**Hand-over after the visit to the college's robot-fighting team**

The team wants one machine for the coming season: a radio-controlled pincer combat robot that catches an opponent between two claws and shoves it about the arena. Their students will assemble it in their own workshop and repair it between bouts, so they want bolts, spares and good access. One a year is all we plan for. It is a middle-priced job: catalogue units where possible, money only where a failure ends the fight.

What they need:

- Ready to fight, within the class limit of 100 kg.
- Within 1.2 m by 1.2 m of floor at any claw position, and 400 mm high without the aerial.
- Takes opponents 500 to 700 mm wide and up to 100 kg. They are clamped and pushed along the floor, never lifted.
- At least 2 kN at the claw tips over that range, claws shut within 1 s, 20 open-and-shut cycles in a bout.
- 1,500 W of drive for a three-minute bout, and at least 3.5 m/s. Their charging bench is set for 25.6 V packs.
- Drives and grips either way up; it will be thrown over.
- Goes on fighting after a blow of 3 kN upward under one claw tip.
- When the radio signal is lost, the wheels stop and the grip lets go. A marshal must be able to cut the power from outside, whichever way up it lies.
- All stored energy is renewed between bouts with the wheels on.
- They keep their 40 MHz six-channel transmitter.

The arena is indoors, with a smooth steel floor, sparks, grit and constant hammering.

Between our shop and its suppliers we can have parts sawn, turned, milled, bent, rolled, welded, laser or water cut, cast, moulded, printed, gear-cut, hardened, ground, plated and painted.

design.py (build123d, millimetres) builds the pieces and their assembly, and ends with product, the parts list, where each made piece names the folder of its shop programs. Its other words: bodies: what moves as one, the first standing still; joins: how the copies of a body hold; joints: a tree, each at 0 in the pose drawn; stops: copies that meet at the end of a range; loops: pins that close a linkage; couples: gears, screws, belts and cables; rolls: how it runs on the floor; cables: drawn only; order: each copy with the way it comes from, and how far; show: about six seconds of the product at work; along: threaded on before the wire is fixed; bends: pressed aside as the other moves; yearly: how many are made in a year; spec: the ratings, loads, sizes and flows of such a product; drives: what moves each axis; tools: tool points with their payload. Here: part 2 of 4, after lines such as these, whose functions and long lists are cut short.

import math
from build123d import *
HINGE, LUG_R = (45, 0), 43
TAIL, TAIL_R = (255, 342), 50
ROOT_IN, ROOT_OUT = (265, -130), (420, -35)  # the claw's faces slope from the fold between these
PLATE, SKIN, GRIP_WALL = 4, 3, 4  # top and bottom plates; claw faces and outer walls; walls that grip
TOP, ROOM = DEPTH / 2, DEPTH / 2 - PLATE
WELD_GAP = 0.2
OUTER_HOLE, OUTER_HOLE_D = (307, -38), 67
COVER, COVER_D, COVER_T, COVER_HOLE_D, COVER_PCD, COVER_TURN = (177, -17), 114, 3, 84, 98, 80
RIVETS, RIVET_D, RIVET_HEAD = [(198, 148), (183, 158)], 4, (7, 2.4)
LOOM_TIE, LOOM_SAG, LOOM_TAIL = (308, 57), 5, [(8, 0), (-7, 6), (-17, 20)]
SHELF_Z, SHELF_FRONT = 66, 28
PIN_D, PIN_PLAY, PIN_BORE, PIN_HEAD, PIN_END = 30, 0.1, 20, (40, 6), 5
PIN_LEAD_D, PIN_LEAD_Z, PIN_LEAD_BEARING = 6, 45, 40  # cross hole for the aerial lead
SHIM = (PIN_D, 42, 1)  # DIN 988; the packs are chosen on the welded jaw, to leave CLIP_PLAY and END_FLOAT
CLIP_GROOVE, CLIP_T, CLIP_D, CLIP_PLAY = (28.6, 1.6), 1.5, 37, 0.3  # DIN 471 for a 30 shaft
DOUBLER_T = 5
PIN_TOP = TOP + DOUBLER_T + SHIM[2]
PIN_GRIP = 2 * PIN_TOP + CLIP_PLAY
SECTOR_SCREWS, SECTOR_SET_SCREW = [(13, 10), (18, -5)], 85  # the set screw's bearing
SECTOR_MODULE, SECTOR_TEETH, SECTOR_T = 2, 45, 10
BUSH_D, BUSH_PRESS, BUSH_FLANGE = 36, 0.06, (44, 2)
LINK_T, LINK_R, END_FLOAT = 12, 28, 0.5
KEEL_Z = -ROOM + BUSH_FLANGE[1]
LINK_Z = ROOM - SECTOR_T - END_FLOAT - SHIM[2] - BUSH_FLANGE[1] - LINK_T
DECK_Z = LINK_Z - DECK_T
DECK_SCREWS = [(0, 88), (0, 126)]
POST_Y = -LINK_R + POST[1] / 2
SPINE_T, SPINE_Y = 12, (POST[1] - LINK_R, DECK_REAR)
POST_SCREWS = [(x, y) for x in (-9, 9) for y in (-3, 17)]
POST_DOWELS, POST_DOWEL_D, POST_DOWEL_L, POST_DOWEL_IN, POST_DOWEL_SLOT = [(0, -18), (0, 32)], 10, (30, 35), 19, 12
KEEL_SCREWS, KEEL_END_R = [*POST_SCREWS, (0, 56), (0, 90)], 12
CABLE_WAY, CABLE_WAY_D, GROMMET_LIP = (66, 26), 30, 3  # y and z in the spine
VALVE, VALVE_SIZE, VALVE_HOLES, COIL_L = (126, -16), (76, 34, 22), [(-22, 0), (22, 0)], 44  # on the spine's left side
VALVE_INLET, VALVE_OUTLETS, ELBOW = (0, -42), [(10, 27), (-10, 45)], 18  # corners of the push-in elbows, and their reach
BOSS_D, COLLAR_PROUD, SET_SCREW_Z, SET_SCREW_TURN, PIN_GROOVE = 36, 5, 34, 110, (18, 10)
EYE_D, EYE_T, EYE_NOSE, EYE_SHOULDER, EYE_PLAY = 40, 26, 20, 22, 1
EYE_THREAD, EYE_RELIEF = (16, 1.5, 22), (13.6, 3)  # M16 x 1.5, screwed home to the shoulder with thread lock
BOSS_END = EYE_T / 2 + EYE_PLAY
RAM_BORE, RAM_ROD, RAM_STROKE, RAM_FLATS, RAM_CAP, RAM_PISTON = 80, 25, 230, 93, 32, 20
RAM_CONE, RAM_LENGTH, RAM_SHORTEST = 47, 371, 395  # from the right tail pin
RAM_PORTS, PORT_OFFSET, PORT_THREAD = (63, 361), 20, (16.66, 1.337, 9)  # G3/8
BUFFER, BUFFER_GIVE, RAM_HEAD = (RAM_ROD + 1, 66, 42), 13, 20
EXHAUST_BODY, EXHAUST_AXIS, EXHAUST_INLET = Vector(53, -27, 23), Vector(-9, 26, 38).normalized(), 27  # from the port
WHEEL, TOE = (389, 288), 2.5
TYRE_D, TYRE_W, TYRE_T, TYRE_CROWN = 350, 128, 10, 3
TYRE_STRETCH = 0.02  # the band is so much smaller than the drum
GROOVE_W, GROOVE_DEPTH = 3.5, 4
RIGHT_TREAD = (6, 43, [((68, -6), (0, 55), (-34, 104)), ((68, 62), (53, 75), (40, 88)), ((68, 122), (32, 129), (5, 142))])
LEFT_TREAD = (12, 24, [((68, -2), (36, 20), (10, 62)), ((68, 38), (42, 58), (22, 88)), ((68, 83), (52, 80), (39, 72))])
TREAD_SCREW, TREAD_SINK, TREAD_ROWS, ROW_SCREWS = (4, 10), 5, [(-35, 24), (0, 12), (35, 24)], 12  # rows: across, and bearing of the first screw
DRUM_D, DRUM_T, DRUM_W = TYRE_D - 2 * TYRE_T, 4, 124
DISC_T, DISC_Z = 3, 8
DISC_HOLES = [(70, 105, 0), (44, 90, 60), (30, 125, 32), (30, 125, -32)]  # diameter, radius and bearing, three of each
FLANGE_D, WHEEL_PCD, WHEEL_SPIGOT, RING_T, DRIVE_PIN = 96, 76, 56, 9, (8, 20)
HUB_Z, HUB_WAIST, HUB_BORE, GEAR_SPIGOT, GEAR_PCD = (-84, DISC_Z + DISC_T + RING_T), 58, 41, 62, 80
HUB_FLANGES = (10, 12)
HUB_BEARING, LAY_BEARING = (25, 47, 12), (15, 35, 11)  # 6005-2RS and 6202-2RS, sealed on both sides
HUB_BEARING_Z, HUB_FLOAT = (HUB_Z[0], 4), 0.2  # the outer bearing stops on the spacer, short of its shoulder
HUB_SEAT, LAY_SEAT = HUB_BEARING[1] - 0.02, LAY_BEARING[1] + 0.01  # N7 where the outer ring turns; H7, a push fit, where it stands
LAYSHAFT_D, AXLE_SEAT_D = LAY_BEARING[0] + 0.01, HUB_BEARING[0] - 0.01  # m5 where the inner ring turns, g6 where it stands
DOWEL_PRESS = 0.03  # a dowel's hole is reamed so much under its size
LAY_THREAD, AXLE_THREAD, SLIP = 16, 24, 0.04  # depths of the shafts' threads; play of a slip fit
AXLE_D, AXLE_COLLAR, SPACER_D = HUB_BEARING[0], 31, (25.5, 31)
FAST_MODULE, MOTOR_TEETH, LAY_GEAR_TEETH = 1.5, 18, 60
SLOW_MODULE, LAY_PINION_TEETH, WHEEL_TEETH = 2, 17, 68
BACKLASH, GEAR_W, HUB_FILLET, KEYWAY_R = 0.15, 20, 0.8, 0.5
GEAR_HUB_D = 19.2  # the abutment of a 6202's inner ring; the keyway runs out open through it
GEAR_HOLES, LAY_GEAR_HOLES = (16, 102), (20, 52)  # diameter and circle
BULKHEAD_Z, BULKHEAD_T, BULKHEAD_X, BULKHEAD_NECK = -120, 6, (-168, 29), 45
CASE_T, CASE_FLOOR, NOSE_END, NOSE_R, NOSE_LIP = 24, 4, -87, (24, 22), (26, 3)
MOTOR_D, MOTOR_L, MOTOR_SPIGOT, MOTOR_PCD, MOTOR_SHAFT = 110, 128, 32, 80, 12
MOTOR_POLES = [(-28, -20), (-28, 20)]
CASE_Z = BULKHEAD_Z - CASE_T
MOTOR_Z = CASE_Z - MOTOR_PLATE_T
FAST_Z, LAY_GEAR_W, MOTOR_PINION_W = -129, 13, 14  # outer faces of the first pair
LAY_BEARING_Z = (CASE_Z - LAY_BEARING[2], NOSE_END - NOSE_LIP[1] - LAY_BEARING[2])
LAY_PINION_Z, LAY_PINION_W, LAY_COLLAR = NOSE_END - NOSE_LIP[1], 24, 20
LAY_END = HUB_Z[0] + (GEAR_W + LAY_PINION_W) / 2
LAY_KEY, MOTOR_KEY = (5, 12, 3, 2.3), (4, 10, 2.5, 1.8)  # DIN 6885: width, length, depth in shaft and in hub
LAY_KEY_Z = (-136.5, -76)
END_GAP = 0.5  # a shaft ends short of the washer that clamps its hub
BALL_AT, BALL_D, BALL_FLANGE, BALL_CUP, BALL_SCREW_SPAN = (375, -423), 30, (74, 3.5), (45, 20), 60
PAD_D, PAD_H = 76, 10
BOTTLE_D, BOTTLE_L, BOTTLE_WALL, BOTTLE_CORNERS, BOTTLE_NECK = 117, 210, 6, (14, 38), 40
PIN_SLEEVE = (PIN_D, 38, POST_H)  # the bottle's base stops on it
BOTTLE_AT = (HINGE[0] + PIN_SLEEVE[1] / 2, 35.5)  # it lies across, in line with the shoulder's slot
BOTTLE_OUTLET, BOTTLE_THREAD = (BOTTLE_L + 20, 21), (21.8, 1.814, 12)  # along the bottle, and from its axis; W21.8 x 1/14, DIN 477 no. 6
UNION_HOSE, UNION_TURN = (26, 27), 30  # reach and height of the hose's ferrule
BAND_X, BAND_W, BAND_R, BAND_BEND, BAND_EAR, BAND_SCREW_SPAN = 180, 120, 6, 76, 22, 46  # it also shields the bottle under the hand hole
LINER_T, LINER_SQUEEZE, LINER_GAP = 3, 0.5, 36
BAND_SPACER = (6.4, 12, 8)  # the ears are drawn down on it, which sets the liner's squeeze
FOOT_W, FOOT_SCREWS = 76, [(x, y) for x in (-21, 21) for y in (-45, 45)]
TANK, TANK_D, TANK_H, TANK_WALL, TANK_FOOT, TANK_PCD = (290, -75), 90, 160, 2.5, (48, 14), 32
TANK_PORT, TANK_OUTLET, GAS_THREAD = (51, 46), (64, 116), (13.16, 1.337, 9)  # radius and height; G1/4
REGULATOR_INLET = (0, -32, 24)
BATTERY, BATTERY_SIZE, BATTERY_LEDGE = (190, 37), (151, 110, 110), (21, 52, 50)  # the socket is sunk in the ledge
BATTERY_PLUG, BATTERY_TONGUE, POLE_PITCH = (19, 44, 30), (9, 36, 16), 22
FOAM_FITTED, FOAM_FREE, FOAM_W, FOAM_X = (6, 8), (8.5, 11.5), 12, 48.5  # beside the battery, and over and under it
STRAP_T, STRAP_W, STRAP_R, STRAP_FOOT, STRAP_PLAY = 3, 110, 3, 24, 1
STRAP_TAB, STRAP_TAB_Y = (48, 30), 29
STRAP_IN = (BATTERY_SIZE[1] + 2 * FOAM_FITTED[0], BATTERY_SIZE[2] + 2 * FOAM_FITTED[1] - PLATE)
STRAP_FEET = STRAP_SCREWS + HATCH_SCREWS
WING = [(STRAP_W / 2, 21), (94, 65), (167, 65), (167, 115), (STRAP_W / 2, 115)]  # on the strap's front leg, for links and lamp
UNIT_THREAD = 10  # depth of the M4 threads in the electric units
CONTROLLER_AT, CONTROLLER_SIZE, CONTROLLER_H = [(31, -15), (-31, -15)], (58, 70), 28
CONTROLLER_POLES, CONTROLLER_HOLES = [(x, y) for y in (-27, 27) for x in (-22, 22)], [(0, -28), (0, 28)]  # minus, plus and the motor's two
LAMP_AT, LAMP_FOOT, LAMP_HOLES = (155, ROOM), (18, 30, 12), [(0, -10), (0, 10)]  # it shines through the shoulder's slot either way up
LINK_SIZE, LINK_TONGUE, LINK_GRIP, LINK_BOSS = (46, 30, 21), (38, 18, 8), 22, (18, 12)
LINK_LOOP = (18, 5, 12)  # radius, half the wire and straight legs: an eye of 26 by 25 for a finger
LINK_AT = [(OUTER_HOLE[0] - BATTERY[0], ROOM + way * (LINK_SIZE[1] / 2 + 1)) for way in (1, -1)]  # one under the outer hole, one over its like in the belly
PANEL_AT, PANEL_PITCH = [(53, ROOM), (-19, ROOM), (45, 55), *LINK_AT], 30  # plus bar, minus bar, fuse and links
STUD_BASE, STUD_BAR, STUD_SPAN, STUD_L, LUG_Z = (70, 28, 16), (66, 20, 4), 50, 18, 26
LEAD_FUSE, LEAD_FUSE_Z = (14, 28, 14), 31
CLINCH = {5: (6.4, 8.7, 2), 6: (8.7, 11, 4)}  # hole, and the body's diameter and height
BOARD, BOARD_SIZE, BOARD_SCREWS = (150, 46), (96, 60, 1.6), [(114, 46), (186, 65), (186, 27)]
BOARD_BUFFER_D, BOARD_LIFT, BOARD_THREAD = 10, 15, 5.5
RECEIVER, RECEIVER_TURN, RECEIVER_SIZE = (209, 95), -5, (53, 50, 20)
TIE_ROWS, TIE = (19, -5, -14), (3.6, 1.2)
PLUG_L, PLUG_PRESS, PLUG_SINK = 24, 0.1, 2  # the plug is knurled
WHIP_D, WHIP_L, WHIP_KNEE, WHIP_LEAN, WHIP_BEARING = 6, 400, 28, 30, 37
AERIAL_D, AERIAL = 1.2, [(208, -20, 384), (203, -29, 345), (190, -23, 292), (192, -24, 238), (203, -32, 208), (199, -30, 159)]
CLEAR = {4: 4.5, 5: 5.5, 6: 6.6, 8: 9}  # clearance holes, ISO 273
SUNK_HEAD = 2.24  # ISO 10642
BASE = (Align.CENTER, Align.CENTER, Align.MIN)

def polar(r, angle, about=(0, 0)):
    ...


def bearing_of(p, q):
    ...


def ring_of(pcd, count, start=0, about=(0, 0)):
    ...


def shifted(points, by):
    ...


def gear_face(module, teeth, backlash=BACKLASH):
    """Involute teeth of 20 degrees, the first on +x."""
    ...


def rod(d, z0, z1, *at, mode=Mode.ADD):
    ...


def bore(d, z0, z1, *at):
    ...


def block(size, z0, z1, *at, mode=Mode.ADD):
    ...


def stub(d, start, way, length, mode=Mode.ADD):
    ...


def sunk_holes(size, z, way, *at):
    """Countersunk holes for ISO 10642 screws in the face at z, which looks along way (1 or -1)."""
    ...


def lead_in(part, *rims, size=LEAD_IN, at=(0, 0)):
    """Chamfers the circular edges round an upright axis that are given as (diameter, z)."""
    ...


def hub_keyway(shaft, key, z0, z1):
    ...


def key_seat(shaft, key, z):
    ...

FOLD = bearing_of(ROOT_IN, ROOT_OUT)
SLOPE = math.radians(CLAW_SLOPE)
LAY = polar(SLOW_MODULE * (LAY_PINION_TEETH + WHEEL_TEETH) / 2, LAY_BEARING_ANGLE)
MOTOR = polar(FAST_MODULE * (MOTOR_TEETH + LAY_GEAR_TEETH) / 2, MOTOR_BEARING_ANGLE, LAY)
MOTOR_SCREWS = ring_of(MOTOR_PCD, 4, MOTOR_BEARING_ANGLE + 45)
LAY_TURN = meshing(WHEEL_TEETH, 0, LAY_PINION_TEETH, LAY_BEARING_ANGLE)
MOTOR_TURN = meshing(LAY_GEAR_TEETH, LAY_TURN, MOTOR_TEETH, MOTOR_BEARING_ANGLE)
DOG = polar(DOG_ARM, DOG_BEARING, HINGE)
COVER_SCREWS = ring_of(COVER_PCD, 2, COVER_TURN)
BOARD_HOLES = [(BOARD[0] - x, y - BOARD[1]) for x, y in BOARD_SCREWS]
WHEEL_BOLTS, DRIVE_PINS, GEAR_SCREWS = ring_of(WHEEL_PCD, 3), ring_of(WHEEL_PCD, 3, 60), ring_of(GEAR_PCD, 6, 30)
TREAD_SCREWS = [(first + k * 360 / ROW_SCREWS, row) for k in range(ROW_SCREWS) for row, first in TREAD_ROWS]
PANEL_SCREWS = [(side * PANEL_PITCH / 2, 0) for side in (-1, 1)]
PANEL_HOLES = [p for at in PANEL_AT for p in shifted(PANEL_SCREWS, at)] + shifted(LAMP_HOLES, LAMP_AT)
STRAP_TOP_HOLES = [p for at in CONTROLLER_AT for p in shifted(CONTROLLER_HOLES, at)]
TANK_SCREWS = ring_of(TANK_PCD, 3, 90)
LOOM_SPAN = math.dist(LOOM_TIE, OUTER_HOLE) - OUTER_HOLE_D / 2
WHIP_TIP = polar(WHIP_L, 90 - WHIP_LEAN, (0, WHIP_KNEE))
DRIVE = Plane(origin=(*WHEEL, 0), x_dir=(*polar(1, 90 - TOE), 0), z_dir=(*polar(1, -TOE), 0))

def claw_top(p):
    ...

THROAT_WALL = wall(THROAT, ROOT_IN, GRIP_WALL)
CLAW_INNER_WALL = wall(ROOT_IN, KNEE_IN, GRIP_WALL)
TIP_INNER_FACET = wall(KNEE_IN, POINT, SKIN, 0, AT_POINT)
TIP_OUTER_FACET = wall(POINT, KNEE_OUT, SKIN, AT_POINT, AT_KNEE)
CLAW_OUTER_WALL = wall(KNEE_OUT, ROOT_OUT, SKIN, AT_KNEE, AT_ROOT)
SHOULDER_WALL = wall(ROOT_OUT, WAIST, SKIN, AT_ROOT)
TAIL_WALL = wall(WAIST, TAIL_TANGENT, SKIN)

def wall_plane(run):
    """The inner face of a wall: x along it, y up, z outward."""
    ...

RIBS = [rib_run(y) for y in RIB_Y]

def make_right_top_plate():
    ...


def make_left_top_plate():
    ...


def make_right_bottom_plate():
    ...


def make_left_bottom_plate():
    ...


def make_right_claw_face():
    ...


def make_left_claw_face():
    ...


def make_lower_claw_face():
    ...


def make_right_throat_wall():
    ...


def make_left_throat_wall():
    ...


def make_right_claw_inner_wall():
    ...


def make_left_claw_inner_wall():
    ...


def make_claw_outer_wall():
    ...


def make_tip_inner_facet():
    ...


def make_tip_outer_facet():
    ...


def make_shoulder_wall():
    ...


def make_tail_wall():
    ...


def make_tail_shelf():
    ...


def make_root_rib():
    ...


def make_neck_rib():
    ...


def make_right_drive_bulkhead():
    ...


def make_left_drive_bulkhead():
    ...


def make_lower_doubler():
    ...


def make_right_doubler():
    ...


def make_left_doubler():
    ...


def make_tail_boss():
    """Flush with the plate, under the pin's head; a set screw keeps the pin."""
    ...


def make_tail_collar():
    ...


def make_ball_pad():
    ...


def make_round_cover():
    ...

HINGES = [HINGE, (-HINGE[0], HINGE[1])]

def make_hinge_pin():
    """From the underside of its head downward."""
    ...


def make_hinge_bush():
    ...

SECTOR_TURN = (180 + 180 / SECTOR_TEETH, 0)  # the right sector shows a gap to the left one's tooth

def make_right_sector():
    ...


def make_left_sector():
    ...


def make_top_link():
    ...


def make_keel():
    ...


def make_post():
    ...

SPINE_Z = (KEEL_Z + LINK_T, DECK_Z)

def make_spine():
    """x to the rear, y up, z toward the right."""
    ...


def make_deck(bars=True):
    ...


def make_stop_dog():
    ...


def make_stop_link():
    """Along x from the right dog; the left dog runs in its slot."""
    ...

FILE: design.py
def keyed_gear(module, teeth, width, hub, shaft, key):
    """Teeth from z = hub; the hub below them bears on a bearing's inner ring."""
    with BuildPart() as gear:
        extrude(gear_face(module, teeth).moved(Pos(0, 0, hub)), width, dir=(0, 0, 1))
        if hub:
            rod(GEAR_HUB_D, 0, hub)
            fillet([e for e in gear.edges().filter_by(GeomType.CIRCLE) if abs(2 * e.radius - GEAR_HUB_D) < 0.001 and e.arc_center.Z > hub / 2], HUB_FILLET)
        bore(shaft, 0, hub + width)
        lead_in(gear, (shaft, 0), (shaft, hub + width))
        hub_keyway(shaft, key, 0, hub + width)
    return gear.part


LAY_GEAR_HUB, LAY_PINION_HUB = FAST_Z - LAY_GEAR_W - CASE_Z, LAY_END - LAY_PINION_W - LAY_PINION_Z


def make_motor_pinion():
    return keyed_gear(FAST_MODULE, MOTOR_TEETH, MOTOR_PINION_W, 0, MOTOR_SHAFT, MOTOR_KEY)


def make_lay_gear():
    with BuildPart() as gear:
        add(keyed_gear(FAST_MODULE, LAY_GEAR_TEETH, LAY_GEAR_W, LAY_GEAR_HUB, LAY_BEARING[0], LAY_KEY))
        bore(LAY_GEAR_HOLES[0], LAY_GEAR_HUB, LAY_GEAR_HUB + LAY_GEAR_W, *ring_of(LAY_GEAR_HOLES[1], 6, 30))
    return gear.part


def make_lay_pinion():
    return keyed_gear(SLOW_MODULE, LAY_PINION_TEETH, LAY_PINION_W, LAY_PINION_HUB, LAY_BEARING[0], LAY_KEY)


def make_wheel_gear():
    with BuildPart() as gear:
        extrude(gear_face(SLOW_MODULE, WHEEL_TEETH), GEAR_W, dir=(0, 0, 1))
        bore(GEAR_SPIGOT, 0, GEAR_W)
        lead_in(gear, (GEAR_SPIGOT, 0), (GEAR_SPIGOT, GEAR_W))
        bore(GEAR_HOLES[0], 0, GEAR_W, *ring_of(GEAR_HOLES[1], 6))
        sunk_holes(6, 0, -1, *GEAR_SCREWS)
    return gear.part


def make_layshaft():
    d, start, end = LAYSHAFT_D, LAY_BEARING_Z[0], LAY_END - END_GAP
    with BuildPart() as shaft:
        rod(d, start, end)
        rod(LAY_COLLAR, FAST_Z, LAY_BEARING_Z[1])
        lead_in(shaft, (d, start), (d, end))
        bore(6, end - LAY_THREAD, end)
        with BuildSketch(*[key_seat(d, LAY_KEY, z) for z in LAY_KEY_Z]):
            SlotOverall(LAY_KEY[1], LAY_KEY[0])
        extrude(amount=LAY_KEY[2], mode=Mode.SUBTRACT)
    return shaft.part


AXLE_Z = (CASE_Z + END_GAP, HUB_BEARING_Z[1] + HUB_BEARING[2] - END_GAP)


def make_axle():
    with BuildPart() as axle:
        rod(AXLE_D - SLIP, AXLE_Z[0], NOSE_END)
        rod(AXLE_COLLAR, NOSE_END, HUB_Z[0])
        rod(AXLE_SEAT_D, HUB_Z[0], AXLE_Z[1])
        lead_in(axle, (AXLE_D - SLIP, AXLE_Z[0]), (AXLE_SEAT_D, AXLE_Z[1]), size=1)
        bore(10, AXLE_Z[0], AXLE_Z[0] + AXLE_THREAD)
        bore(10, AXLE_Z[1] - AXLE_THREAD, AXLE_Z[1])
    return axle.part


SPACER_Z = (HUB_BEARING_Z[0] + HUB_BEARING[2], HUB_BEARING_Z[1])


def make_bearing_spacer():
    with BuildPart() as spacer:
        rod(SPACER_D[1], 0, SPACER_Z[1] - SPACER_Z[0])
        bore(SPACER_D[0], 0, SPACER_Z[1] - SPACER_Z[0])
    return spacer.part


GEAR_SEAT = HUB_Z[0] + GEAR_W


def make_hub():
    inner, outer = HUB_Z
    with BuildPart() as hub:
        rod(GEAR_SPIGOT - SLIP, inner, GEAR_SEAT)
        rod(FLANGE_D, GEAR_SEAT, GEAR_SEAT + HUB_FLANGES[0])
        rod(HUB_WAIST, GEAR_SEAT, DISC_Z)
        rod(FLANGE_D, DISC_Z - HUB_FLANGES[1], DISC_Z)
        rod(WHEEL_SPIGOT - 2 * WELD_GAP, DISC_Z, outer)
        bore(HUB_BORE, inner, outer)
        bore(HUB_SEAT, inner, SPACER_Z[0])
        bore(HUB_SEAT, SPACER_Z[1] - HUB_FLOAT, outer)
        lead_in(hub, (HUB_SEAT, inner), (HUB_SEAT, outer), (GEAR_SPIGOT - SLIP, inner), (WHEEL_SPIGOT - 2 * WELD_GAP, outer))
        bore(6, GEAR_SEAT, GEAR_SEAT + HUB_FLANGES[0], *GEAR_SCREWS)
        bore(8, DISC_Z - HUB_FLANGES[1], DISC_Z, *WHEEL_BOLTS)
        bore(DRIVE_PIN[0] - DOWEL_PRESS, DISC_Z - HUB_FLANGES[1], DISC_Z, *DRIVE_PINS)
    return hub.part


def make_hub_ring():
    with BuildPart() as ring:
        rod(FLANGE_D, 0, RING_T)
        bore(WHEEL_SPIGOT, 0, RING_T)
        lead_in(ring, (FLANGE_D, RING_T), (WHEEL_SPIGOT, RING_T), (WHEEL_SPIGOT, 0))
        bore(CLEAR[8], 0, RING_T, *WHEEL_BOLTS, *DRIVE_PINS)
    return ring.part


def make_wheel_disc():
    with BuildPart() as disc:
        rod(DRUM_D - 2 * DRUM_T - 2 * WELD_GAP, 0, DISC_T)
        bore(WHEEL_SPIGOT, 0, DISC_T)
        bore(CLEAR[8], 0, DISC_T, *WHEEL_BOLTS)
        bore(DRIVE_PIN[0] + 2 * WELD_GAP, 0, DISC_T, *DRIVE_PINS)
        for d, radius, bearing in DISC_HOLES:
            bore(d, 0, DISC_T, *ring_of(2 * radius, 3, bearing))
    return disc.part


def radial(bearing, z, radius):
    return Plane(origin=(*polar(radius, bearing), z), x_dir=(0, 0, 1), z_dir=(*polar(1, bearing), 0))


def make_wheel_drum():
    with BuildPart() as drum:
        rod(DRUM_D, -DRUM_W / 2, DRUM_W / 2)
        bore(DRUM_D - 2 * DRUM_T, -DRUM_W / 2, DRUM_W / 2)
        with Locations(*[radial(*s, DRUM_D / 2) for s in TREAD_SCREWS]):
            Hole(TREAD_SCREW[0] / 2, 2 * DRUM_T)
    return drum.part


# ================================================================ mounts
def make_battery_strap():
    """A hat over the battery, on z = 0, with a tab down each end and a wing on its front leg."""
    half, high, t = STRAP_IN[0] / 2, STRAP_IN[1], STRAP_T
    reach = BATTERY_SIZE[0] / 2 + STRAP_PLAY
    hat = [(-half - STRAP_FOOT, t / 2), (-half - t / 2, t / 2), (-half - t / 2, high + t / 2)]
    tab = [(0, high + t / 2), (reach + t / 2, high + t / 2), (reach + t / 2, high + t - STRAP_TAB[1])]
    strips = [(Plane.YZ, hat + [(-u, v) for u, v in reversed(hat)], STRAP_W),
              *[(Plane.XZ.rotated((0, 0, turn)).offset(STRAP_TAB_Y), tab, STRAP_TAB[0]) for turn in (0, 180)]]
    with BuildPart() as strap:
        for plane, path, width in strips:
            with BuildSketch(plane):
                with BuildLine():
                    FilletPolyline(*path, radius=STRAP_R + t / 2)
                trace(line_width=t)
            extrude(amount=width / 2, both=True)
        with BuildSketch(Plane.XZ.offset(half)):
            Polygon(*WING, align=None)
        extrude(amount=t)
        bore(CLINCH[5][0], 0, t, *STRAP_FEET)
        bore(CLEAR[4], high, high + t, *STRAP_TOP_HOLES)
        for x, z in PANEL_HOLES:
            stub(CLEAR[4], (x, -half, z), (0, -1, 0), t, Mode.SUBTRACT)
    return strap.part


def make_foam_collar():
    """As cut; strap and hatch squeeze it by 30%."""
    with BuildPart() as collar:
        with BuildSketch():
            RectangleRounded(*[size + 2 * foam for size, foam in zip(BATTERY_SIZE[1:], FOAM_FREE)], FOAM_FREE[0])
            Rectangle(*BATTERY_SIZE[1:], mode=Mode.SUBTRACT)
        extrude(amount=FOAM_W)
    return collar.part


BAND_IN = BOTTLE_D / 2 + LINER_T - LINER_SQUEEZE
EAR_Z = BAND_SPACER[2] / 2 + SKIN  # the ears' outer faces
BAND_SHIN = polar(BAND_IN + SKIN + BAND_R, 270 - BAND_BEND)
BAND_FLAT = -(BAND_SHIN[1] + EAR_Z + BAND_R) / math.sin(math.radians(BAND_BEND))
BAND_KNEE = polar(BAND_FLAT, 180 - BAND_BEND, BAND_SHIN)  # the centre of the lower ear's bend
EAR_X = BAND_KNEE[0] - BAND_EAR
BAND_SCREWS = [(EAR_X + BAND_EAR / 2, side * BAND_SCREW_SPAN / 2) for side in (-1, 1)]
FOOT_H = ROOM - math.sqrt((BAND_IN + SKIN)**2 - (FOOT_W / 2)**2)


def make_bottle_band():
    """Round the y axis, with x to the rear. With its two screws slackened through the hand hole, the bottle slides out through the shoulder's slot."""
    with BuildPart() as band:
        with BuildSketch(Plane.XZ):
            with BuildLine():
                ear = Line((EAR_X, SKIN / 2 - EAR_Z), (BAND_KNEE[0], SKIN / 2 - EAR_Z))
                knee = JernArc(ear @ 1, ear % 1, BAND_R + SKIN / 2, -BAND_BEND)
                shin = Line(knee @ 1, knee @ 1 + (knee % 1) * BAND_FLAT)
                JernArc(shin @ 1, shin % 1, BAND_IN + SKIN / 2, 180 + 2 * BAND_BEND)
                mirror([ear, knee, shin], about=Plane.XZ)
            trace(line_width=SKIN)
        extrude(amount=BAND_W / 2, both=True)
        bore(CLEAR[6], 0, EAR_Z, *BAND_SCREWS)
        bore(CLINCH[6][0], -EAR_Z, 0, *BAND_SCREWS)
    return band.part


def make_band_foot():
    """A channel on z = 0, which the band is welded into."""
    side = (FOOT_W + SKIN) / 2
    with BuildPart() as foot:
        with BuildSketch(Plane.XZ):
            with BuildLine():
                FilletPolyline((-side, FOOT_H), (-side, SKIN / 2), (side, SKIN / 2), (side, FOOT_H), radius=BAND_R + SKIN / 2)
            trace(line_width=SKIN)
        extrude(amount=BAND_W / 2, both=True)
        bore(CLINCH[6][0], 0, SKIN, *FOOT_SCREWS)
    return foot.part


def make_antenna_plug():
    with BuildPart() as plug:
        rod(PIN_BORE + PLUG_PRESS, 0, PLUG_L)
        bore(WHIP_D, 0, PLUG_L)
        lead_in(plug, (PIN_BORE + PLUG_PRESS, 0), size=1)
    return plug.part


def make_control_board():
    with BuildPart() as board:
        block(BOARD_SIZE[:2], 0, BOARD_SIZE[2])
        bore(4.3, 0, BOARD_SIZE[2], *BOARD_HOLES)
    return board.part


# ================================================================ bought units
def tyre(pitches, start, pattern):
    """The tread of a motorcycle tyre: each groove repeats, mirrored and half a pitch on, from the other edge."""
    r, half, inside = TYRE_D / 2, TYRE_W / 2, DRUM_D / 2 * (1 - TYRE_STRETCH)
    with BuildPart() as tread:
        with BuildSketch(Plane.XZ):
            with BuildLine():
                edge = r - TYRE_CROWN
                ThreePointArc((edge, -half), (r, 0), (edge, half))
                Polyline((edge, half), (inside, half), (inside, -half), (edge, -half))
            make_face()
        revolve(axis=Axis.Z)
        for points in pattern:
            middle = points[1][1]
            with BuildPart(mode=Mode.PRIVATE) as grooves:
                for side, lag in ((1, 0), (-1, 180 / pitches)):
                    with BuildSketch(radial(start + lag - math.degrees(middle / r), 0, r + 1)):
                        SlotArc(Edge.make_three_point_arc(*[(side * across, along - middle) for across, along in points]), GROOVE_W)
                    extrude(amount=-2.5 * TYRE_T)
                bore(TYRE_D - 2 * GROOVE_DEPTH, -TYRE_W, TYRE_W)
            with PolarLocations(0, pitches):
                add(grooves.part, mode=Mode.SUBTRACT)
        with Locations(*[radial(*s, r + 1) for s in TREAD_SCREWS]):
            CounterBoreHole(CLEAR[4] / 2, TREAD_SCREW[0], TREAD_SINK + 1, 2 * TYRE_T)
    return tread.part


def make_right_tyre():
    return tyre(*RIGHT_TREAD)


def make_left_tyre():
    return tyre(*LEFT_TREAD)


def make_motor_stator():
    with BuildPart() as stator:
        rod(MOTOR_D, -MOTOR_L, 0)
        lead_in(stator, (MOTOR_D, -MOTOR_L), size=10)
        rod(MOTOR_SPIGOT - SLIP, 0, 4)
        rod(30, -MOTOR_L - 5, -MOTOR_L)
        rod(8, -MOTOR_L - 10, -MOTOR_L, *MOTOR_POLES)
        bore(76, -MOTOR_L + 14, -16)
        bore(15.2, -MOTOR_L + 4, 4)
        bore(6, -14, 0, *MOTOR_SCREWS)
    return stator.part


PINION_SEAT = (FAST_Z - MOTOR_PINION_W - MOTOR_Z, FAST_Z - MOTOR_Z - END_GAP)


def make_motor_rotor():
    with BuildPart() as rotor:
        rod(15, -MOTOR_L + 4.2, PINION_SEAT[0])
        rod(74, -MOTOR_L + 40, -20)
        rod(40, -MOTOR_L + 18, -MOTOR_L + 40)
        rod(MOTOR_SHAFT, *PINION_SEAT)
        bore(5, PINION_SEAT[1] - 14, PINION_SEAT[1])
        with BuildSketch(key_seat(MOTOR_SHAFT, MOTOR_KEY, sum(PINION_SEAT) / 2)):
            SlotOverall(MOTOR_KEY[1], MOTOR_KEY[0])
        extrude(amount=MOTOR_KEY[2], mode=Mode.SUBTRACT)
    return rotor.part


def make_terminal_boot():
    """Over a motor's post, from the motor's face; the lead leaves along x."""
    with BuildPart() as boot:
        rod(15, 0, 13)
        fillet(boot.edges().sort_by(Axis.Z)[-1], 3)
        stub(11, (0, 0, 6), (1, 0, 0), 14)
        bore(7.2, 0, 10)
        stub(7, (0, 0, 6), (1, 0, 0), 14, Mode.SUBTRACT)
    return boot.part


BUFFER_Z = RAM_LENGTH - RAM_HEAD - BUFFER[2]
RAM_CHAMBER = (BUFFER_Z + BUFFER_GIVE - RAM_STROKE - RAM_PISTON, RAM_LENGTH - RAM_HEAD)
RAM_OUT = 2 * TAIL[0] - RAM_SHORTEST
ROD_END = 2 * TAIL[0] - EYE_SHOULDER


def make_ram_barrel():
    """Along z from the right tail pin; x is up, y to the rear."""
    with BuildPart() as barrel:
        with Locations((0, 0, EYE_SHOULDER)):
            Cone(EYE_D / 2, RAM_FLATS / 2 - 3, RAM_CONE - EYE_SHOULDER, align=BASE)
        with BuildSketch(Plane.XY.offset(RAM_CONE)):
            RegularPolygon(RAM_FLATS / 2 - 0.5, 8, major_radius=False, rotation=22.5)
        extrude(amount=RAM_LENGTH - RAM_CONE)
        with BuildSketch(Plane.XY.offset(RAM_CONE), Plane.XY.offset(RAM_LENGTH - RAM_CAP)):
            RectangleRounded(RAM_FLATS, RAM_FLATS, 12)
        extrude(amount=RAM_CAP)
        bore(RAM_BORE, *RAM_CHAMBER)
        bore(RAM_ROD + 0.1, RAM_CHAMBER[1], RAM_LENGTH)
        bore(EYE_THREAD[0], EYE_SHOULDER, EYE_SHOULDER + EYE_THREAD[2] + 4)
        for z, up in zip(RAM_PORTS, (-1, 1)):
            stub(PORT_THREAD[0], (up * RAM_FLATS / 2, -PORT_OFFSET, z), (-up, 0, 0), PORT_THREAD[2] + 12, Mode.SUBTRACT)
            stub(8, (up * 29, -PORT_OFFSET, z), (0, 0, -up), 22, Mode.SUBTRACT)
            stub(5, (up * RAM_FLATS / 2, PORT_OFFSET, z - 4 * up), (-up, 0, 0), 4, Mode.SUBTRACT)
    return barrel.part


def make_ram_rod():
    piston = RAM_CHAMBER[0] + RAM_OUT
    with BuildPart() as ram:
        rod(RAM_BORE - 0.1, piston, piston + RAM_PISTON)
        rod(RAM_ROD, piston, ROD_END)
        bore(EYE_THREAD[0], ROD_END - EYE_THREAD[2] - 4, ROD_END)
    return ram.part


def make_exhaust_valve():
    """Elbow, nipple, quick exhaust valve and the throttle in its outlet as one fitting; z out of the port, x toward the ram's middle."""
    elbow = Vector(0, 0, 9)
    reach = EXHAUST_BODY - elbow
    with BuildPart() as valve:
        rod(PORT_THREAD[0], -PORT_THREAD[2], 0)
        hexagon(18, 0, 16)
        stub(14, elbow, reach, reach.length)
        with Locations(Plane(origin=elbow, z_dir=reach)):
            hexagon(16, 8, 16)
            hexagon(17, reach.length - 22, reach.length - 11)
        with Locations(Plane(origin=EXHAUST_BODY, z_dir=EXHAUST_AXIS)):
            rod(22, 0, 22)
            rod(28, -12, 6)
            hexagon(17, -21, -12)
            rod(13, -EXHAUST_INLET, -21)
            bore(11, 20, 22)
            block((11, 1.5), 18, 20, mode=Mode.SUBTRACT)
    return valve.part


def make_solenoid_valve():
    """Five ports and three positions, with both coils at its front end, push-in elbows and two silencers."""
    length, high, thick = VALVE_SIZE
    with BuildPart() as valve:
        block((length, high), 0, thick)
        block((COIL_L, high / 2 - 1), 1, thick - 1, *[(-(length + COIL_L) / 2, side * high / 4) for side in (-1, 1)])
        for (x, y), d, way in ((VALVE_INLET, 14, -1), *[(p, 12, 1) for p in VALVE_OUTLETS]):
            stub(d + 1, (x, 0, thick / 2), (0, way, 0), way * y + d / 2 + 1)
            stub(d, (x, y, thick / 2), (way, 0, 0), ELBOW)
        for x in (-19, 19):
            stub(11, (x, -high / 2, thick / 2), (0, -1, 0), 14)
        bore(CLEAR[4], 0, thick, *VALVE_HOLES)
    return valve.part


def make_regulator():
    """z out of the tank's port, x up toward the gauge."""
    with BuildPart() as regulator:
        rod(GAS_THREAD[0], -GAS_THREAD[2], 0)
        hexagon(19, 0, 6)
        rod(40, 6, 42)
        rod(28, 42, 58)
        hexagon(10, 58, 64)
        stub(14, REGULATOR_INLET, (0, 1, 0), 16)
        stub(10, (0, 0, REGULATOR_INLET[2]), (1, 0, 0), 26)
        stub(36, (26, 0, REGULATOR_INLET[2]), (1, 0, 0), 16)
    return regulator.part


def make_dump_valve():
    """z out of the tank's port to the relief valve; the handle faces the shoulder's slot along y, and the gas leaves the other way."""
    with BuildPart() as valve:
        rod(GAS_THREAD[0], -GAS_THREAD[2], 0)
        hexagon(19, 0, 6)
        block((26, 26), 6, 36)
        rod(18, 36, 62)
        stub(12, (0, 0, 21), (0, -1, 0), 30)
        stub(10, (0, 0, 21), (0, 1, 0), 32)
        block((50, 10), 17, 25, (0, 35))
    return valve.part


def make_buffer_tank():
    """Upright on its foot; the regulator's port and the outlet lie on +x."""
    with BuildPart() as tank:
        rod(TANK_D, TANK_FOOT[1] - TANK_WALL, TANK_H)
        fillet(tank.edges().filter_by(GeomType.CIRCLE), 20)
        rod(TANK_FOOT[0], 0, TANK_FOOT[1])
        stub(22, (-TANK_PORT[0], 0, TANK_PORT[1]), (1, 0, 0), 2 * TANK_PORT[0])
        stub(15, (0, 0, TANK_OUTLET[1]), (1, 0, 0), TANK_OUTLET[0])
        with BuildPart(mode=Mode.SUBTRACT) as room:
            rod(TANK_D - 2 * TANK_WALL, TANK_FOOT[1], TANK_H - TANK_WALL)
            fillet(room.edges().filter_by(GeomType.CIRCLE), 20 - TANK_WALL)
        stub(GAS_THREAD[0], (-TANK_PORT[0], 0, TANK_PORT[1]), (1, 0, 0), 2 * TANK_PORT[0], Mode.SUBTRACT)
        bore(6, 0, UNIT_THREAD, *TANK_SCREWS)
    return tank.part


def make_gas_bottle():
    """From its base along z, with the isolation valve and hand wheel; the outlet points along x, the burst disc the other way."""
    r, (outlet_z, outlet_r) = BOTTLE_D / 2, BOTTLE_OUTLET
    with BuildPart() as bottle:
        for inset, mode in ((0, Mode.ADD), (BOTTLE_WALL, Mode.SUBTRACT)):
            with BuildSketch(Plane.XZ) as half:
                Polygon((0, inset), (r - inset, inset), (r - inset, BOTTLE_L - inset), (0, BOTTLE_L - inset), align=None)
                for corner, radius in zip(half.vertices().group_by(Axis.X)[-1].sort_by(Axis.Y), BOTTLE_CORNERS):
                    fillet(half.vertices().sort_by_distance(corner)[0], radius - inset)
            revolve(axis=Axis.Z, mode=mode)
        rod(BOTTLE_NECK, BOTTLE_L, BOTTLE_L + 6)
        hexagon(27, BOTTLE_L + 6, BOTTLE_L + 34)
        stub(BOTTLE_THREAD[0], (0, 0, outlet_z), (1, 0, 0), outlet_r + BOTTLE_THREAD[2])
        stub(12, (0, 0, outlet_z), (-1, 0, 0), 24)
        rod(10, BOTTLE_L + 34, BOTTLE_L + 40)
        rod(40, BOTTLE_L + 40, BOTTLE_L + 52)
    return bottle.part


def make_bottle_union():
    """The knurled nut, and the swivel elbow with the hose's ferrule along x."""
    with BuildPart() as union:
        rod(32, 0, 18)
        bore(BOTTLE_THREAD[0], 0, BOTTLE_THREAD[2])
        rod(16, 18, 34)
        stub(11, (0, 0, UNION_HOSE[1]), (1, 0, 0), UNION_HOSE[0])
    return union.part

def make_bottle_liner():
    """Along z, open on -x."""
    with BuildPart() as liner:
        add(make_ring(2 * (BAND_IN - LINER_T), 2 * BAND_IN, BAND_W))
        block((BOTTLE_D, LINER_GAP), 0, BAND_W, (-BOTTLE_D / 2, 0), mode=Mode.SUBTRACT)
    return liner.part


def make_grommet(hole, inside, sheet):
    with BuildPart() as grommet:
        rod(hole + 2 * GROMMET_LIP, -GROMMET_LIP, sheet + GROMMET_LIP)
        bore(hole + 2 * GROMMET_LIP, 0, sheet)
        rod(hole, 0, sheet)
        bore(inside, -GROMMET_LIP, sheet + GROMMET_LIP)
    return grommet.part


def make_ball_cup():
    (flange_d, flange_t), (cup_d, cup_h) = BALL_FLANGE, BALL_CUP
    with BuildPart() as cup:
        rod(flange_d, 0, flange_t)
        lead_in(cup, (flange_d, flange_t), size=1)
        rod(cup_d, -cup_h, flange_t + 8)
        fillet(cup.edges().group_by(Axis.Z)[-1], 4)
        with Locations((0, 0, flange_t)):
            Sphere(BALL_D / 2 + 0.05, mode=Mode.SUBTRACT)
        sunk_holes(5, flange_t, 1, *ring_of(BALL_SCREW_SPAN, 2))
    return cup.part


def make_ball():
    with BuildPart() as ball:
        Sphere(BALL_D / 2)
    return ball.part


BATTERY_SOCKET = tuple((ledge - size) / 2 for ledge, size in zip(BATTERY_LEDGE[:2], BATTERY_SIZE))


def make_battery():
    with BuildPart() as battery:
        block(BATTERY_SIZE[:2], 0, BATTERY_SIZE[2])
        fillet(battery.edges().filter_by(Axis.Z), 4)
        block(BATTERY_LEDGE[:2], BATTERY_LEDGE[2], BATTERY_SIZE[2], BATTERY_SOCKET, mode=Mode.SUBTRACT)
        block(BATTERY_TONGUE[:2], BATTERY_LEDGE[2] - BATTERY_TONGUE[2], BATTERY_LEDGE[2], BATTERY_SOCKET, mode=Mode.SUBTRACT)
    return battery.part


def make_battery_plug():
    with BuildPart() as plug:
        block(BATTERY_PLUG[:2], 0, BATTERY_PLUG[2])
        block(BATTERY_TONGUE[:2], -BATTERY_TONGUE[2], 0)
    return plug.part


def make_speed_controller():
    with BuildPart() as controller:
        block(CONTROLLER_SIZE, 0, CONTROLLER_H)
        block((40, 40), CONTROLLER_H, CONTROLLER_H + 20)
        bore(37, CONTROLLER_H + 14, CONTROLLER_H + 20)
        rod(16, CONTROLLER_H, CONTROLLER_H + 20)
        for size in ((38, 2), (2, 38)):
            block(size, CONTROLLER_H + 18, CONTROLLER_H + 20)
        rod(9, CONTROLLER_H, CONTROLLER_H + 6, *CONTROLLER_POLES)
        bore(4, 0, UNIT_THREAD, *CONTROLLER_HOLES)
    return controller.part


def make_link_socket():
    """Its mouth is on +y, and its two terminals are shrouded."""
    wide, long, thick = LINK_SIZE
    with BuildPart() as socket:
        block((wide, long), 0, thick)
        block(LINK_TONGUE[:2], thick - 2 - LINK_TONGUE[2], thick - 2, (0, (long - LINK_TONGUE[1]) / 2), mode=Mode.SUBTRACT)
        rod(LINK_BOSS[0], thick, thick + LINK_BOSS[1], *[(side * POLE_PITCH / 2, 0) for side in (-1, 1)])
        bore(4, 0, UNIT_THREAD, *PANEL_SCREWS)
    return socket.part


def make_link_plug():
    (wide, long, thick), (radius, wire, legs) = LINK_SIZE, LINK_LOOP
    back = long / 2 + LINK_GRIP
    with BuildPart() as plug:
        block(LINK_TONGUE[:2], thick - 2 - LINK_TONGUE[2], thick - 2, (0, (long - LINK_TONGUE[1]) / 2))
        block((wide + 2, LINK_GRIP), 0, thick, (0, back - LINK_GRIP / 2))
        with BuildLine(Plane.XY.offset(thick / 2)) as loop:
            Line((radius, back), (radius, back + legs))
            CenterArc((0, back + legs), radius, 0, 180)
            Line((-radius, back + legs), (-radius, back))
        with BuildSketch(Plane(origin=(radius, back, thick / 2), z_dir=(0, 1, 0))):
            Circle(wire)
        sweep(path=loop.wire())
    return plug.part


def make_stud_base():
    with BuildPart() as base:
        block(STUD_BASE[:2], 0, STUD_BASE[2])
        bore(4, 0, UNIT_THREAD, *PANEL_SCREWS)
    return base.part


STUD_Z = (STUD_BASE[2] + STUD_BAR[2], STUD_BASE[2] + STUD_BAR[2] + STUD_L)


def make_bus_bar(studs=(-1, 0, 1)):
    """The copper, which lies on its insulating base."""
    with BuildPart() as bar:
        block(STUD_BAR[:2], STUD_BASE[2], STUD_Z[0])
        rod(8, *STUD_Z, *[(row * STUD_SPAN / 2, 0) for row in studs])
    return bar.part


def make_fuse_holder():
    with BuildPart() as holder:
        add([make_stud_base(), make_bus_bar((-1, 1))])
        block((28, STUD_BAR[1] + 2), STUD_BASE[2], STUD_BASE[2] + 10)
    return holder.part


def make_lead_fuse():
    """It screws onto a stud, over the lug that is there."""
    wide, long, thick = LEAD_FUSE
    with BuildPart() as fuse:
        block((wide, long), 0, thick, (0, (wide - long) / 2))
        bore(8, 0, UNIT_THREAD)
    return fuse.part


def make_power_lamp():
    with BuildPart() as lamp:
        block(LAMP_FOOT[:2], 0, LAMP_FOOT[2])
        rod(16, LAMP_FOOT[2], 26)
        fillet(lamp.edges().sort_by(Axis.Z)[-1], 7)
        bore(4, 0, UNIT_THREAD, *LAMP_HOLES)
    return lamp.part


def make_receiver():
    with BuildPart() as receiver:
        block(RECEIVER_SIZE[:2], -RECEIVER_SIZE[2], 0)
    return receiver.part


def tie_loop(gap, high, head):
    """Over a strip of a plate, whose inner face is z = 0, and round what lies against that face."""
    wide, thick = TIE
    block((gap + 2 * thick, wide), -high - thick, PLATE + thick)
    block((gap, wide), -high, PLATE, mode=Mode.SUBTRACT)
    block((6, 6), PLATE, PLATE + 5, (head, 0))


def make_cable_tie():
    with BuildPart() as tie:
        tie_loop(RECEIVER_SIZE[0], RECEIVER_SIZE[2], RECEIVER_SIZE[0] / 4)
    return tie.part


def make_loom_tie():
    """From the small hole to the outer opening, with its uncut tail curled under the opening."""
    with BuildPart() as tie:
        tie_loop(LOOM_SPAN, LOOM_SAG, LOOM_SPAN / 2 - 2)
        with BuildSketch(Plane.XY.offset(-LOOM_SAG - TIE[1])):
            SlotArc(Edge.make_three_point_arc(*shifted(LOOM_TAIL, (-LOOM_SPAN / 2, 0))), TIE[0] - 0.2)
        extrude(amount=TIE[1])
    return tie.part


def make_whip():
    """Its threaded foot stands in the plug on z = 0; it leans toward +x, and the aerial wire trails from its tip."""
    with BuildPart() as whip:
        with BuildLine(Plane.XZ):
            FilletPolyline((0, 0), (0, WHIP_KNEE), WHIP_TIP, radius=2 * WHIP_D)
        with BuildSketch():
            Circle(WHIP_D / 2)
        sweep()
        (x, z), (x_out, z_out) = (polar(reach, 90 - WHIP_LEAN, WHIP_TIP) for reach in (-3, 10))
        with BuildLine() as wire:
            Line((x, 0, z), (x_out, 0, z_out))
            for point in AERIAL:
                last = wire.edges(Select.LAST)[0]
                TangentArc(last @ 1, point, tangent=last % 1)
        with BuildSketch(Plane(origin=wire.line @ 0, z_dir=wire.line % 0)):
            Circle(AERIAL_D / 2)
        sweep()
    return whip.part


# ================================================================ standard parts
def hexagon(flats, z0, z1, mode=Mode.ADD):
    points = ring_of(flats / math.cos(math.radians(30)), 6)
    add(Solid.extrude(Face(Wire.make_polygon([(*p, z0) for p in points])), (0, 0, z1 - z0)), mode=mode)


def make_screw(kind, d, length):
    """ISO 4762 "cap", ISO 7380 "button", ISO 10642 "sunk", ISO 4017 "hex" or ISO 4026 "set"."""
    with BuildPart() as screw:
        rod(d, -length, 0)
        if kind == "cap":
            rod({4: 7, 6: 10}[d], 0, d)
            hexagon(d - 1, 0.45 * d, d, Mode.SUBTRACT)
        elif kind == "hex":
            hexagon(13, 0, 5.3)
        elif kind == "sunk":
            with Locations((0, 0, -(SUNK_HEAD - 1) * d / 2)):
                Cone(d / 2, SUNK_HEAD * d / 2, (SUNK_HEAD - 1) * d / 2, align=BASE)
            hexagon(0.6 * d, -0.44 * d, 0, Mode.SUBTRACT)
        elif kind == "set":
            hexagon(d / 2, -0.4 * d, 0, Mode.SUBTRACT)
        else:
            head, high = {4: 7.6, 5: 9.5, 6: 10.5, 8: 14, 10: 17.5}[d], 0.55 * d
            rod(head, 0, high)
            fillet(screw.edges().sort_by(Axis.Z)[-1], 0.45 * d)
            hexagon(0.6 * d, high - 0.35 * d, high, Mode.SUBTRACT)
    return screw.part


def make_ring(inside, outside, high):
    with BuildPart() as ring:
        rod(outside, 0, high)
        bore(inside, 0, high)
    return ring.part


def make_bearing(d, outside, width):
    """Inner and outer ring."""
    split_d = d + 0.32 * (outside - d)
    return make_ring(d, split_d, width), make_ring(split_d + 0.5, outside, width)


def make_dowel(d, length):
    with BuildPart() as dowel:
        rod(d, 0, length)
        lead_in(dowel, (d, 0), (d, length))
    return dowel.part


def make_key(key):
    with BuildPart() as part:
        with BuildSketch():
            SlotOverall(key[1], key[0])
        extrude(amount=key[0])
    return part.part


def make_circlip():
    with BuildPart() as clip:
        rod(CLIP_D, 0, CLIP_T)
        bore(CLIP_GROOVE[0], 0, CLIP_T)
        block((CLIP_D / 2, 4), 0, CLIP_T, (CLIP_D / 2, 0), mode=Mode.SUBTRACT)
    return clip.part


def make_clinch_nut(size):
    hole, body, high = CLINCH[size]
    with BuildPart() as nut:
        rod(body, 0, high)
        rod(hole, -0.9, 0)
        bore(size, -0.9, high)
    return nut.part


def make_rivet():
    head, high = RIVET_HEAD
    with BuildPart() as rivet:
        with BuildSketch(Plane.XZ):
            with BuildLine():
                for z, way in ((0, 1), (-PLATE, -1)):
                    TangentArc((0, z + way * high), (head / 2, z), tangent=(1, 0))
                Polyline((head / 2, 0), (RIVET_D / 2, 0), (RIVET_D / 2, -PLATE), (head / 2, -PLATE))
                Line((0, high), (0, -PLATE - high))
            make_face()
        revolve(axis=Axis.Z)
    return rivet.part


def make_board_buffer():
    with BuildPart() as buffer:
        rod(BOARD_BUFFER_D, 0, BOARD_LIFT)
        for z0 in (0, BOARD_LIFT - BOARD_THREAD):
            bore(4, z0, z0 + BOARD_THREAD)
    return buffer.part


# ================================================================ places
def claw_plane(way):
    """The outer face of the upper (1) or lower (-1) claw face, with z upward."""
    return Plane(origin=(*ROOT_IN, way * TOP), x_dir=(*polar(1, FOLD), 0), z_dir=(*polar(way * math.sin(SLOPE), FOLD - 90), math.cos(SLOPE)))


def pad_plane(way):
    normal = claw_plane(way).z_dir * way
    return Plane(origin=(*BALL_AT, way * claw_top(BALL_AT)), x_dir=Vector(1, 0, 0) - normal * normal.X, z_dir=normal)


# The body rests on its tyres and its lower balls.
LOWER_BALL = pad_plane(-1).from_local_coords((0, 0, PAD_H + BALL_FLANGE[1]))
WHEELBASE, BALL_DROP = WHEEL[1] - LOWER_BALL.Y, -LOWER_BALL.Z
PITCH = math.asin((TYRE_D - BALL_D) / 2 / math.hypot(WHEELBASE, BALL_DROP)) - math.atan2(BALL_DROP, WHEELBASE)
BODY = Pos(0, 0, TYRE_D / 2 - WHEEL[1] * math.sin(PITCH)) * Rot(math.degrees(PITCH), 0, 0)
OVER = Rot(180, 0, 0)
RIGHT, LEFT = HALVES = [BODY, BODY * Rot(0, 180, 0)]
SIGNS = (1, -1)
DRIVES = [half * DRIVE.location for half in HALVES]
LAYSHAFTS = [drive * Pos(*LAY) * Rot(0, 0, LAY_TURN) for drive in DRIVES]
STATORS = [drive * Pos(*MOTOR, MOTOR_Z) for drive in DRIVES]
ROTORS = [stator * Rot(0, 0, MOTOR_TURN) for stator in STATORS]
RIMS = [DRIVES[0] * OVER, DRIVES[1]]  # both treads point the same way
PADS = [half * pad_plane(way).location for half in HALVES for way in SIGNS]
CUPS = [pad * Pos(0, 0, PAD_H) for pad in PADS]
PINS = [BODY * Pos(*h, PIN_TOP) for h in HINGES]
RAM = BODY * Plane(origin=(*TAIL, 0), x_dir=(0, 0, 1), z_dir=(-1, 0, 0)).location
EYES = [half * Plane(origin=(*TAIL, 0), x_dir=(0, 0, 1), z_dir=(-1, 0, 0)).location for half in HALVES]
EXHAUSTS = [BODY * Pos(TAIL[0] - z, TAIL[1] - PORT_OFFSET, up * RAM_FLATS / 2) * Rot(0, 90 - 90 * up, 0) for z, up in zip(RAM_PORTS, (-1, 1))]
TAIL_BOSSES = [half * Pos(*TAIL, BOSS_END) * Rot(0, 0, SET_SCREW_TURN) for half in HALVES]
SPINE = BODY * Plane.YZ.offset(-SPINE_T / 2).location
VALVE_PLACE = SPINE * Pos(*VALVE, -VALVE_SIZE[2])
BOTTLE = BODY * Plane(origin=(-BOTTLE_AT[0], BOTTLE_AT[1], 0), x_dir=(0, 0, -1), z_dir=(-1, 0, 0)).location
UNION = BOTTLE * Plane(origin=(BOTTLE_OUTLET[1], 0, BOTTLE_OUTLET[0]), x_dir=(0, 1, 0), z_dir=(1, 0, 0)).location * Rot(0, 0, -UNION_TURN)
BAND = BODY * Pos(-BAND_X, BOTTLE_AT[1]) * Rot(0, 0, 90)
FOOT = BAND * Pos(0, 0, -ROOM)
TANK_PLACE = BODY * Pos(-TANK[0], TANK[1], -ROOM)
REGULATOR, DUMP = (TANK_PLACE * radial(bearing, TANK_PORT[1], TANK_PORT[0]).location for bearing in (0, 180))
STRAP = BODY * Pos(*BATTERY, -ROOM)
PACK = STRAP * Pos(0, 0, FOAM_FITTED[1] - PLATE)
PACK_PLUG = PACK * Pos(*BATTERY_SOCKET, BATTERY_LEDGE[2])
CONTROLLERS = [STRAP * Pos(*at, STRAP_IN[1] + STRAP_T) for at in CONTROLLER_AT]
PANEL = STRAP * Plane.XZ.offset(STRAP_IN[0] / 2 + STRAP_T).location
BUS_PLUS, BUS_MINUS, FUSE, *LINKS = PANELS = [PANEL * Pos(*at) * Rot(0, 0, 180 * (at == LINK_AT[1])) for at in PANEL_AT]
SMALL_FUSE = BUS_PLUS * Pos(-STUD_SPAN / 2, 0, LEAD_FUSE_Z)
LAMP = PANEL * Pos(*LAMP_AT, -STRAP_T) * OVER
BOOTS = [stator * Pos(*p, -MOTOR_L) * OVER * Rot(0, 0, 180) for stator in STATORS for p in MOTOR_POLES]
THROAT_FACE = RIGHT * wall_plane(THROAT_WALL).location
BOARD_PLACE = THROAT_FACE * Pos(*BOARD, -BOARD_LIFT) * Rot(0, 180, 0)
RADIO = BODY * Pos(*RECEIVER, ROOM) * Rot(0, 0, RECEIVER_TURN)
PLUG = PINS[0] * Pos(0, 0, PIN_HEAD[1] - PLUG_SINK - PLUG_L) * Rot(0, 0, WHIP_BEARING)
LEAD_BUSH = BODY * Pos(*HINGE) * radial(PIN_LEAD_BEARING, PIN_LEAD_Z, PIN_BORE / 2).location
LOOM = BODY * Pos(*LOOM_TIE, ROOM) * Rot(0, 0, bearing_of(OUTER_HOLE, LOOM_TIE)) * Pos(-LOOM_SPAN / 2 - TIE[1] / 2, 0)
DOGS = [BODY * Pos(sign * DOG[0], DOG[1], -ROOM) for sign in SIGNS]
SECTORS = [BODY * Pos(*h, ROOM - SECTOR_T) * Rot(0, 0, turn) for h, turn in zip(HINGES, SECTOR_TURN)]
PIN_KEEPERS = [BODY * Pos(*h) * radial(90 - sign * (90 - SECTOR_SET_SCREW), ROOM - SECTOR_T / 2, (PIN_D - PIN_PLAY) / 2 + 12).location for h, sign in zip(HINGES, SIGNS)]
TAIL_KEEPERS = [boss * radial(0, SET_SCREW_Z - BOSS_END, PIN_GROOVE[0] / 2 + 10).location for boss in TAIL_BOSSES]
TREAD_PLACES = [rim * radial(*s, TYRE_D / 2 - TREAD_SINK).location for rim in RIMS for s in TREAD_SCREWS]


def wall_places(run):
    """The left wall is turned over, so that its tabs too point at the belly."""
    return [RIGHT * wall_plane(run).location, LEFT * wall_plane(run).location * Pos(0, 0, run[2]) * OVER]


if __name__ == "__main__":
    lower_doubler, shelf = make_lower_doubler(), make_tail_shelf()
    hub_inner, hub_outer = make_bearing(*HUB_BEARING)
    lay_inner, lay_outer = make_bearing(*LAY_BEARING)

    def each(piece, places):
        return [place * piece for place in places]

    def halves(piece, place):
        return each(piece, [half * place for half in HALVES])

    assembly = Compound(children=[
        BODY * Pos(0, 0, KEEL_Z) * make_keel(),  # Keel-1
        BODY * Pos(0, POST_Y, SPINE_Z[0]) * make_post(),  # Post-1
        SPINE * make_spine(),  # Spine-1
        BODY * Pos(0, 0, DECK_Z) * make_deck(),  # Deck-1
        BODY * Pos(0, 0, LINK_Z) * make_top_link(),  # Top link-1
        *each(make_hinge_bush(), [BODY * at for h in HINGES for at in (Pos(*h, KEEL_Z), Pos(*h, LINK_Z + LINK_T) * OVER)]),  # Hinge bush
        *each(make_screw("sunk", 6, 25), [BODY * Pos(*p, KEEL_Z) * OVER for p in KEEL_SCREWS]),  # Keel screw, thread lock
        *each(make_screw("sunk", 6, 30), [BODY * Pos(*p, LINK_Z + LINK_T) for p in POST_SCREWS]),  # Link screw, thread lock
        *each(make_dowel(POST_DOWEL_D, POST_DOWEL_L[0]), [BODY * Pos(*p, SPINE_Z[0] + POST_DOWEL_IN) * OVER for p in POST_DOWELS]),  # Keel dowel
        *each(make_dowel(POST_DOWEL_D, POST_DOWEL_L[1]), [BODY * Pos(*p, SPINE_Z[1] - POST_DOWEL_IN) for p in POST_DOWELS]),  # Link dowel
        *each(make_screw("sunk", 5, 16), [BODY * Pos(*p, LINK_Z) for p in DECK_SCREWS]),  # Deck screw, thread lock
        SPINE * Pos(*CABLE_WAY) * make_grommet(CABLE_WAY_D, CABLE_WAY_D - 4, SPINE_T),  # Cable grommet-1
        VALVE_PLACE * make_solenoid_valve(),  # Solenoid valve-1
        *each(make_screw("cap", 4, 30), [VALVE_PLACE * Pos(*p) * OVER for p in VALVE_HOLES]),  # Valve screw, thread lock
        BODY * Pos(*HINGES[1], SPINE_Z[0]) * make_ring(*PIN_SLEEVE),  # Pin sleeve-1

        RIGHT * Pos(0, 0, ROOM) * make_right_top_plate(),  # Right top plate-1
        LEFT * Pos(0, 0, -TOP) * make_left_top_plate(),  # Left top plate-1
        RIGHT * Pos(0, 0, -TOP) * make_right_bottom_plate(),  # Right bottom plate-1
        LEFT * Pos(0, 0, ROOM) * make_left_bottom_plate(),  # Left bottom plate-1
        RIGHT * claw_plane(1).location * Pos(0, 0, -SKIN) * make_right_claw_face(),  # Right claw face-1
        LEFT * claw_plane(-1).location * make_left_claw_face(),  # Left claw face-1
        *each(make_lower_claw_face(), [RIGHT * claw_plane(-1).location, LEFT * claw_plane(1).location * Pos(0, 0, -SKIN)]),  # Lower claw face
        THROAT_FACE * make_right_throat_wall(),  # Right throat wall-1
        wall_places(THROAT_WALL)[1] * make_left_throat_wall(),  # Left throat wall-1
        wall_places(CLAW_INNER_WALL)[0] * make_right_claw_inner_wall(),  # Right claw inner wall-1
        wall_places(CLAW_INNER_WALL)[1] * make_left_claw_inner_wall(),  # Left claw inner wall-1
        *each(make_claw_outer_wall(), wall_places(CLAW_OUTER_WALL)),  # Claw outer wall
        *each(make_tip_inner_facet(), wall_places(TIP_INNER_FACET)),  # Tip inner facet
        *each(make_tip_outer_facet(), wall_places(TIP_OUTER_FACET)),  # Tip outer facet
        *each(make_shoulder_wall(), wall_places(SHOULDER_WALL)),  # Shoulder wall
        *halves(make_tail_wall(), wall_plane(TAIL_WALL).location),  # Tail wall
        *each(shelf, [half * Pos(*TAIL, z) for half in HALVES for z in (SHELF_Z, -SHELF_Z - SKIN)]),  # Tail shelf
        *each(make_tail_boss(), TAIL_BOSSES),  # Tail boss
        *halves(make_tail_collar(), Pos(*TAIL, -BOSS_END) * OVER),  # Tail collar
        *each(make_root_rib(), wall_places(RIBS[0])),  # Root rib
        *each(make_neck_rib(), wall_places(RIBS[1])),  # Neck rib
        DRIVES[0] * Pos(0, 0, BULKHEAD_Z) * make_right_drive_bulkhead(),  # Right drive bulkhead-1
        DRIVES[1] * Pos(0, 0, BULKHEAD_Z) * make_left_drive_bulkhead(),  # Left drive bulkhead-1
        RIGHT * Pos(0, 0, TOP) * make_right_doubler(),  # Right doubler-1
        LEFT * Pos(0, 0, -TOP - DOUBLER_T) * make_left_doubler(),  # Left doubler-1
        *each(lower_doubler, [RIGHT * Pos(0, 0, -TOP - DOUBLER_T), LEFT * Pos(0, 0, TOP)]),  # Lower doubler
        *each(make_ball_pad(), PADS),  # Ball pad
        *each(make_ball_cup(), CUPS),  # Ball cup
        *each(make_ball(), [cup * Pos(0, 0, BALL_FLANGE[1]) for cup in CUPS]),  # Support ball
        *each(make_screw("sunk", 5, 12), [cup * Pos(*p, BALL_FLANGE[1]) for cup in CUPS for p in ring_of(BALL_SCREW_SPAN, 2)]),  # Ball cup screw, thread lock
        BODY * Pos(*COVER, TOP) * make_round_cover(),  # Round cover-1
        *each(make_screw("sunk", 4, 8), [BODY * Pos(*p, TOP + COVER_T) for p in shifted(COVER_SCREWS, COVER)]),  # Cover screw, thread lock
        *each(make_rivet(), [BODY * Pos(-x, y, TOP) for x, y in RIVETS]),  # Plate rivet

        SECTORS[0] * make_right_sector(),  # Right sector-1
        SECTORS[1] * make_left_sector(),  # Left sector-1
        *each(make_screw("sunk", 5, 16), [BODY * Pos(sign * x, y, TOP + DOUBLER_T) for sign in SIGNS for x, y in SECTOR_SCREWS]),  # Sector screw, thread lock
        *each(make_hinge_pin(), [pin * Rot(0, 0, 90 - sign * (90 - PIN_LEAD_BEARING)) for pin, sign in zip(PINS, SIGNS)]),  # Hinge pin
        *each(make_ring(*SHIM), [BODY * Pos(*h, z) for h in HINGES for z in (TOP + DOUBLER_T, LINK_Z + LINK_T + BUSH_FLANGE[1], PIN_TOP - PIN_GRIP)]),  # Hinge shim
        *each(make_circlip(), [BODY * Pos(*h, PIN_TOP - PIN_GRIP - CLIP_GROOVE[1]) for h in HINGES]),  # Circlip
        *each(make_screw("set", 5, 12), PIN_KEEPERS),  # Hinge set screw, thread lock
        DOGS[0] * Rot(0, 0, 180) * make_stop_link(),  # Stop link-1
        *each(make_stop_dog(), DOGS),  # Stop dog
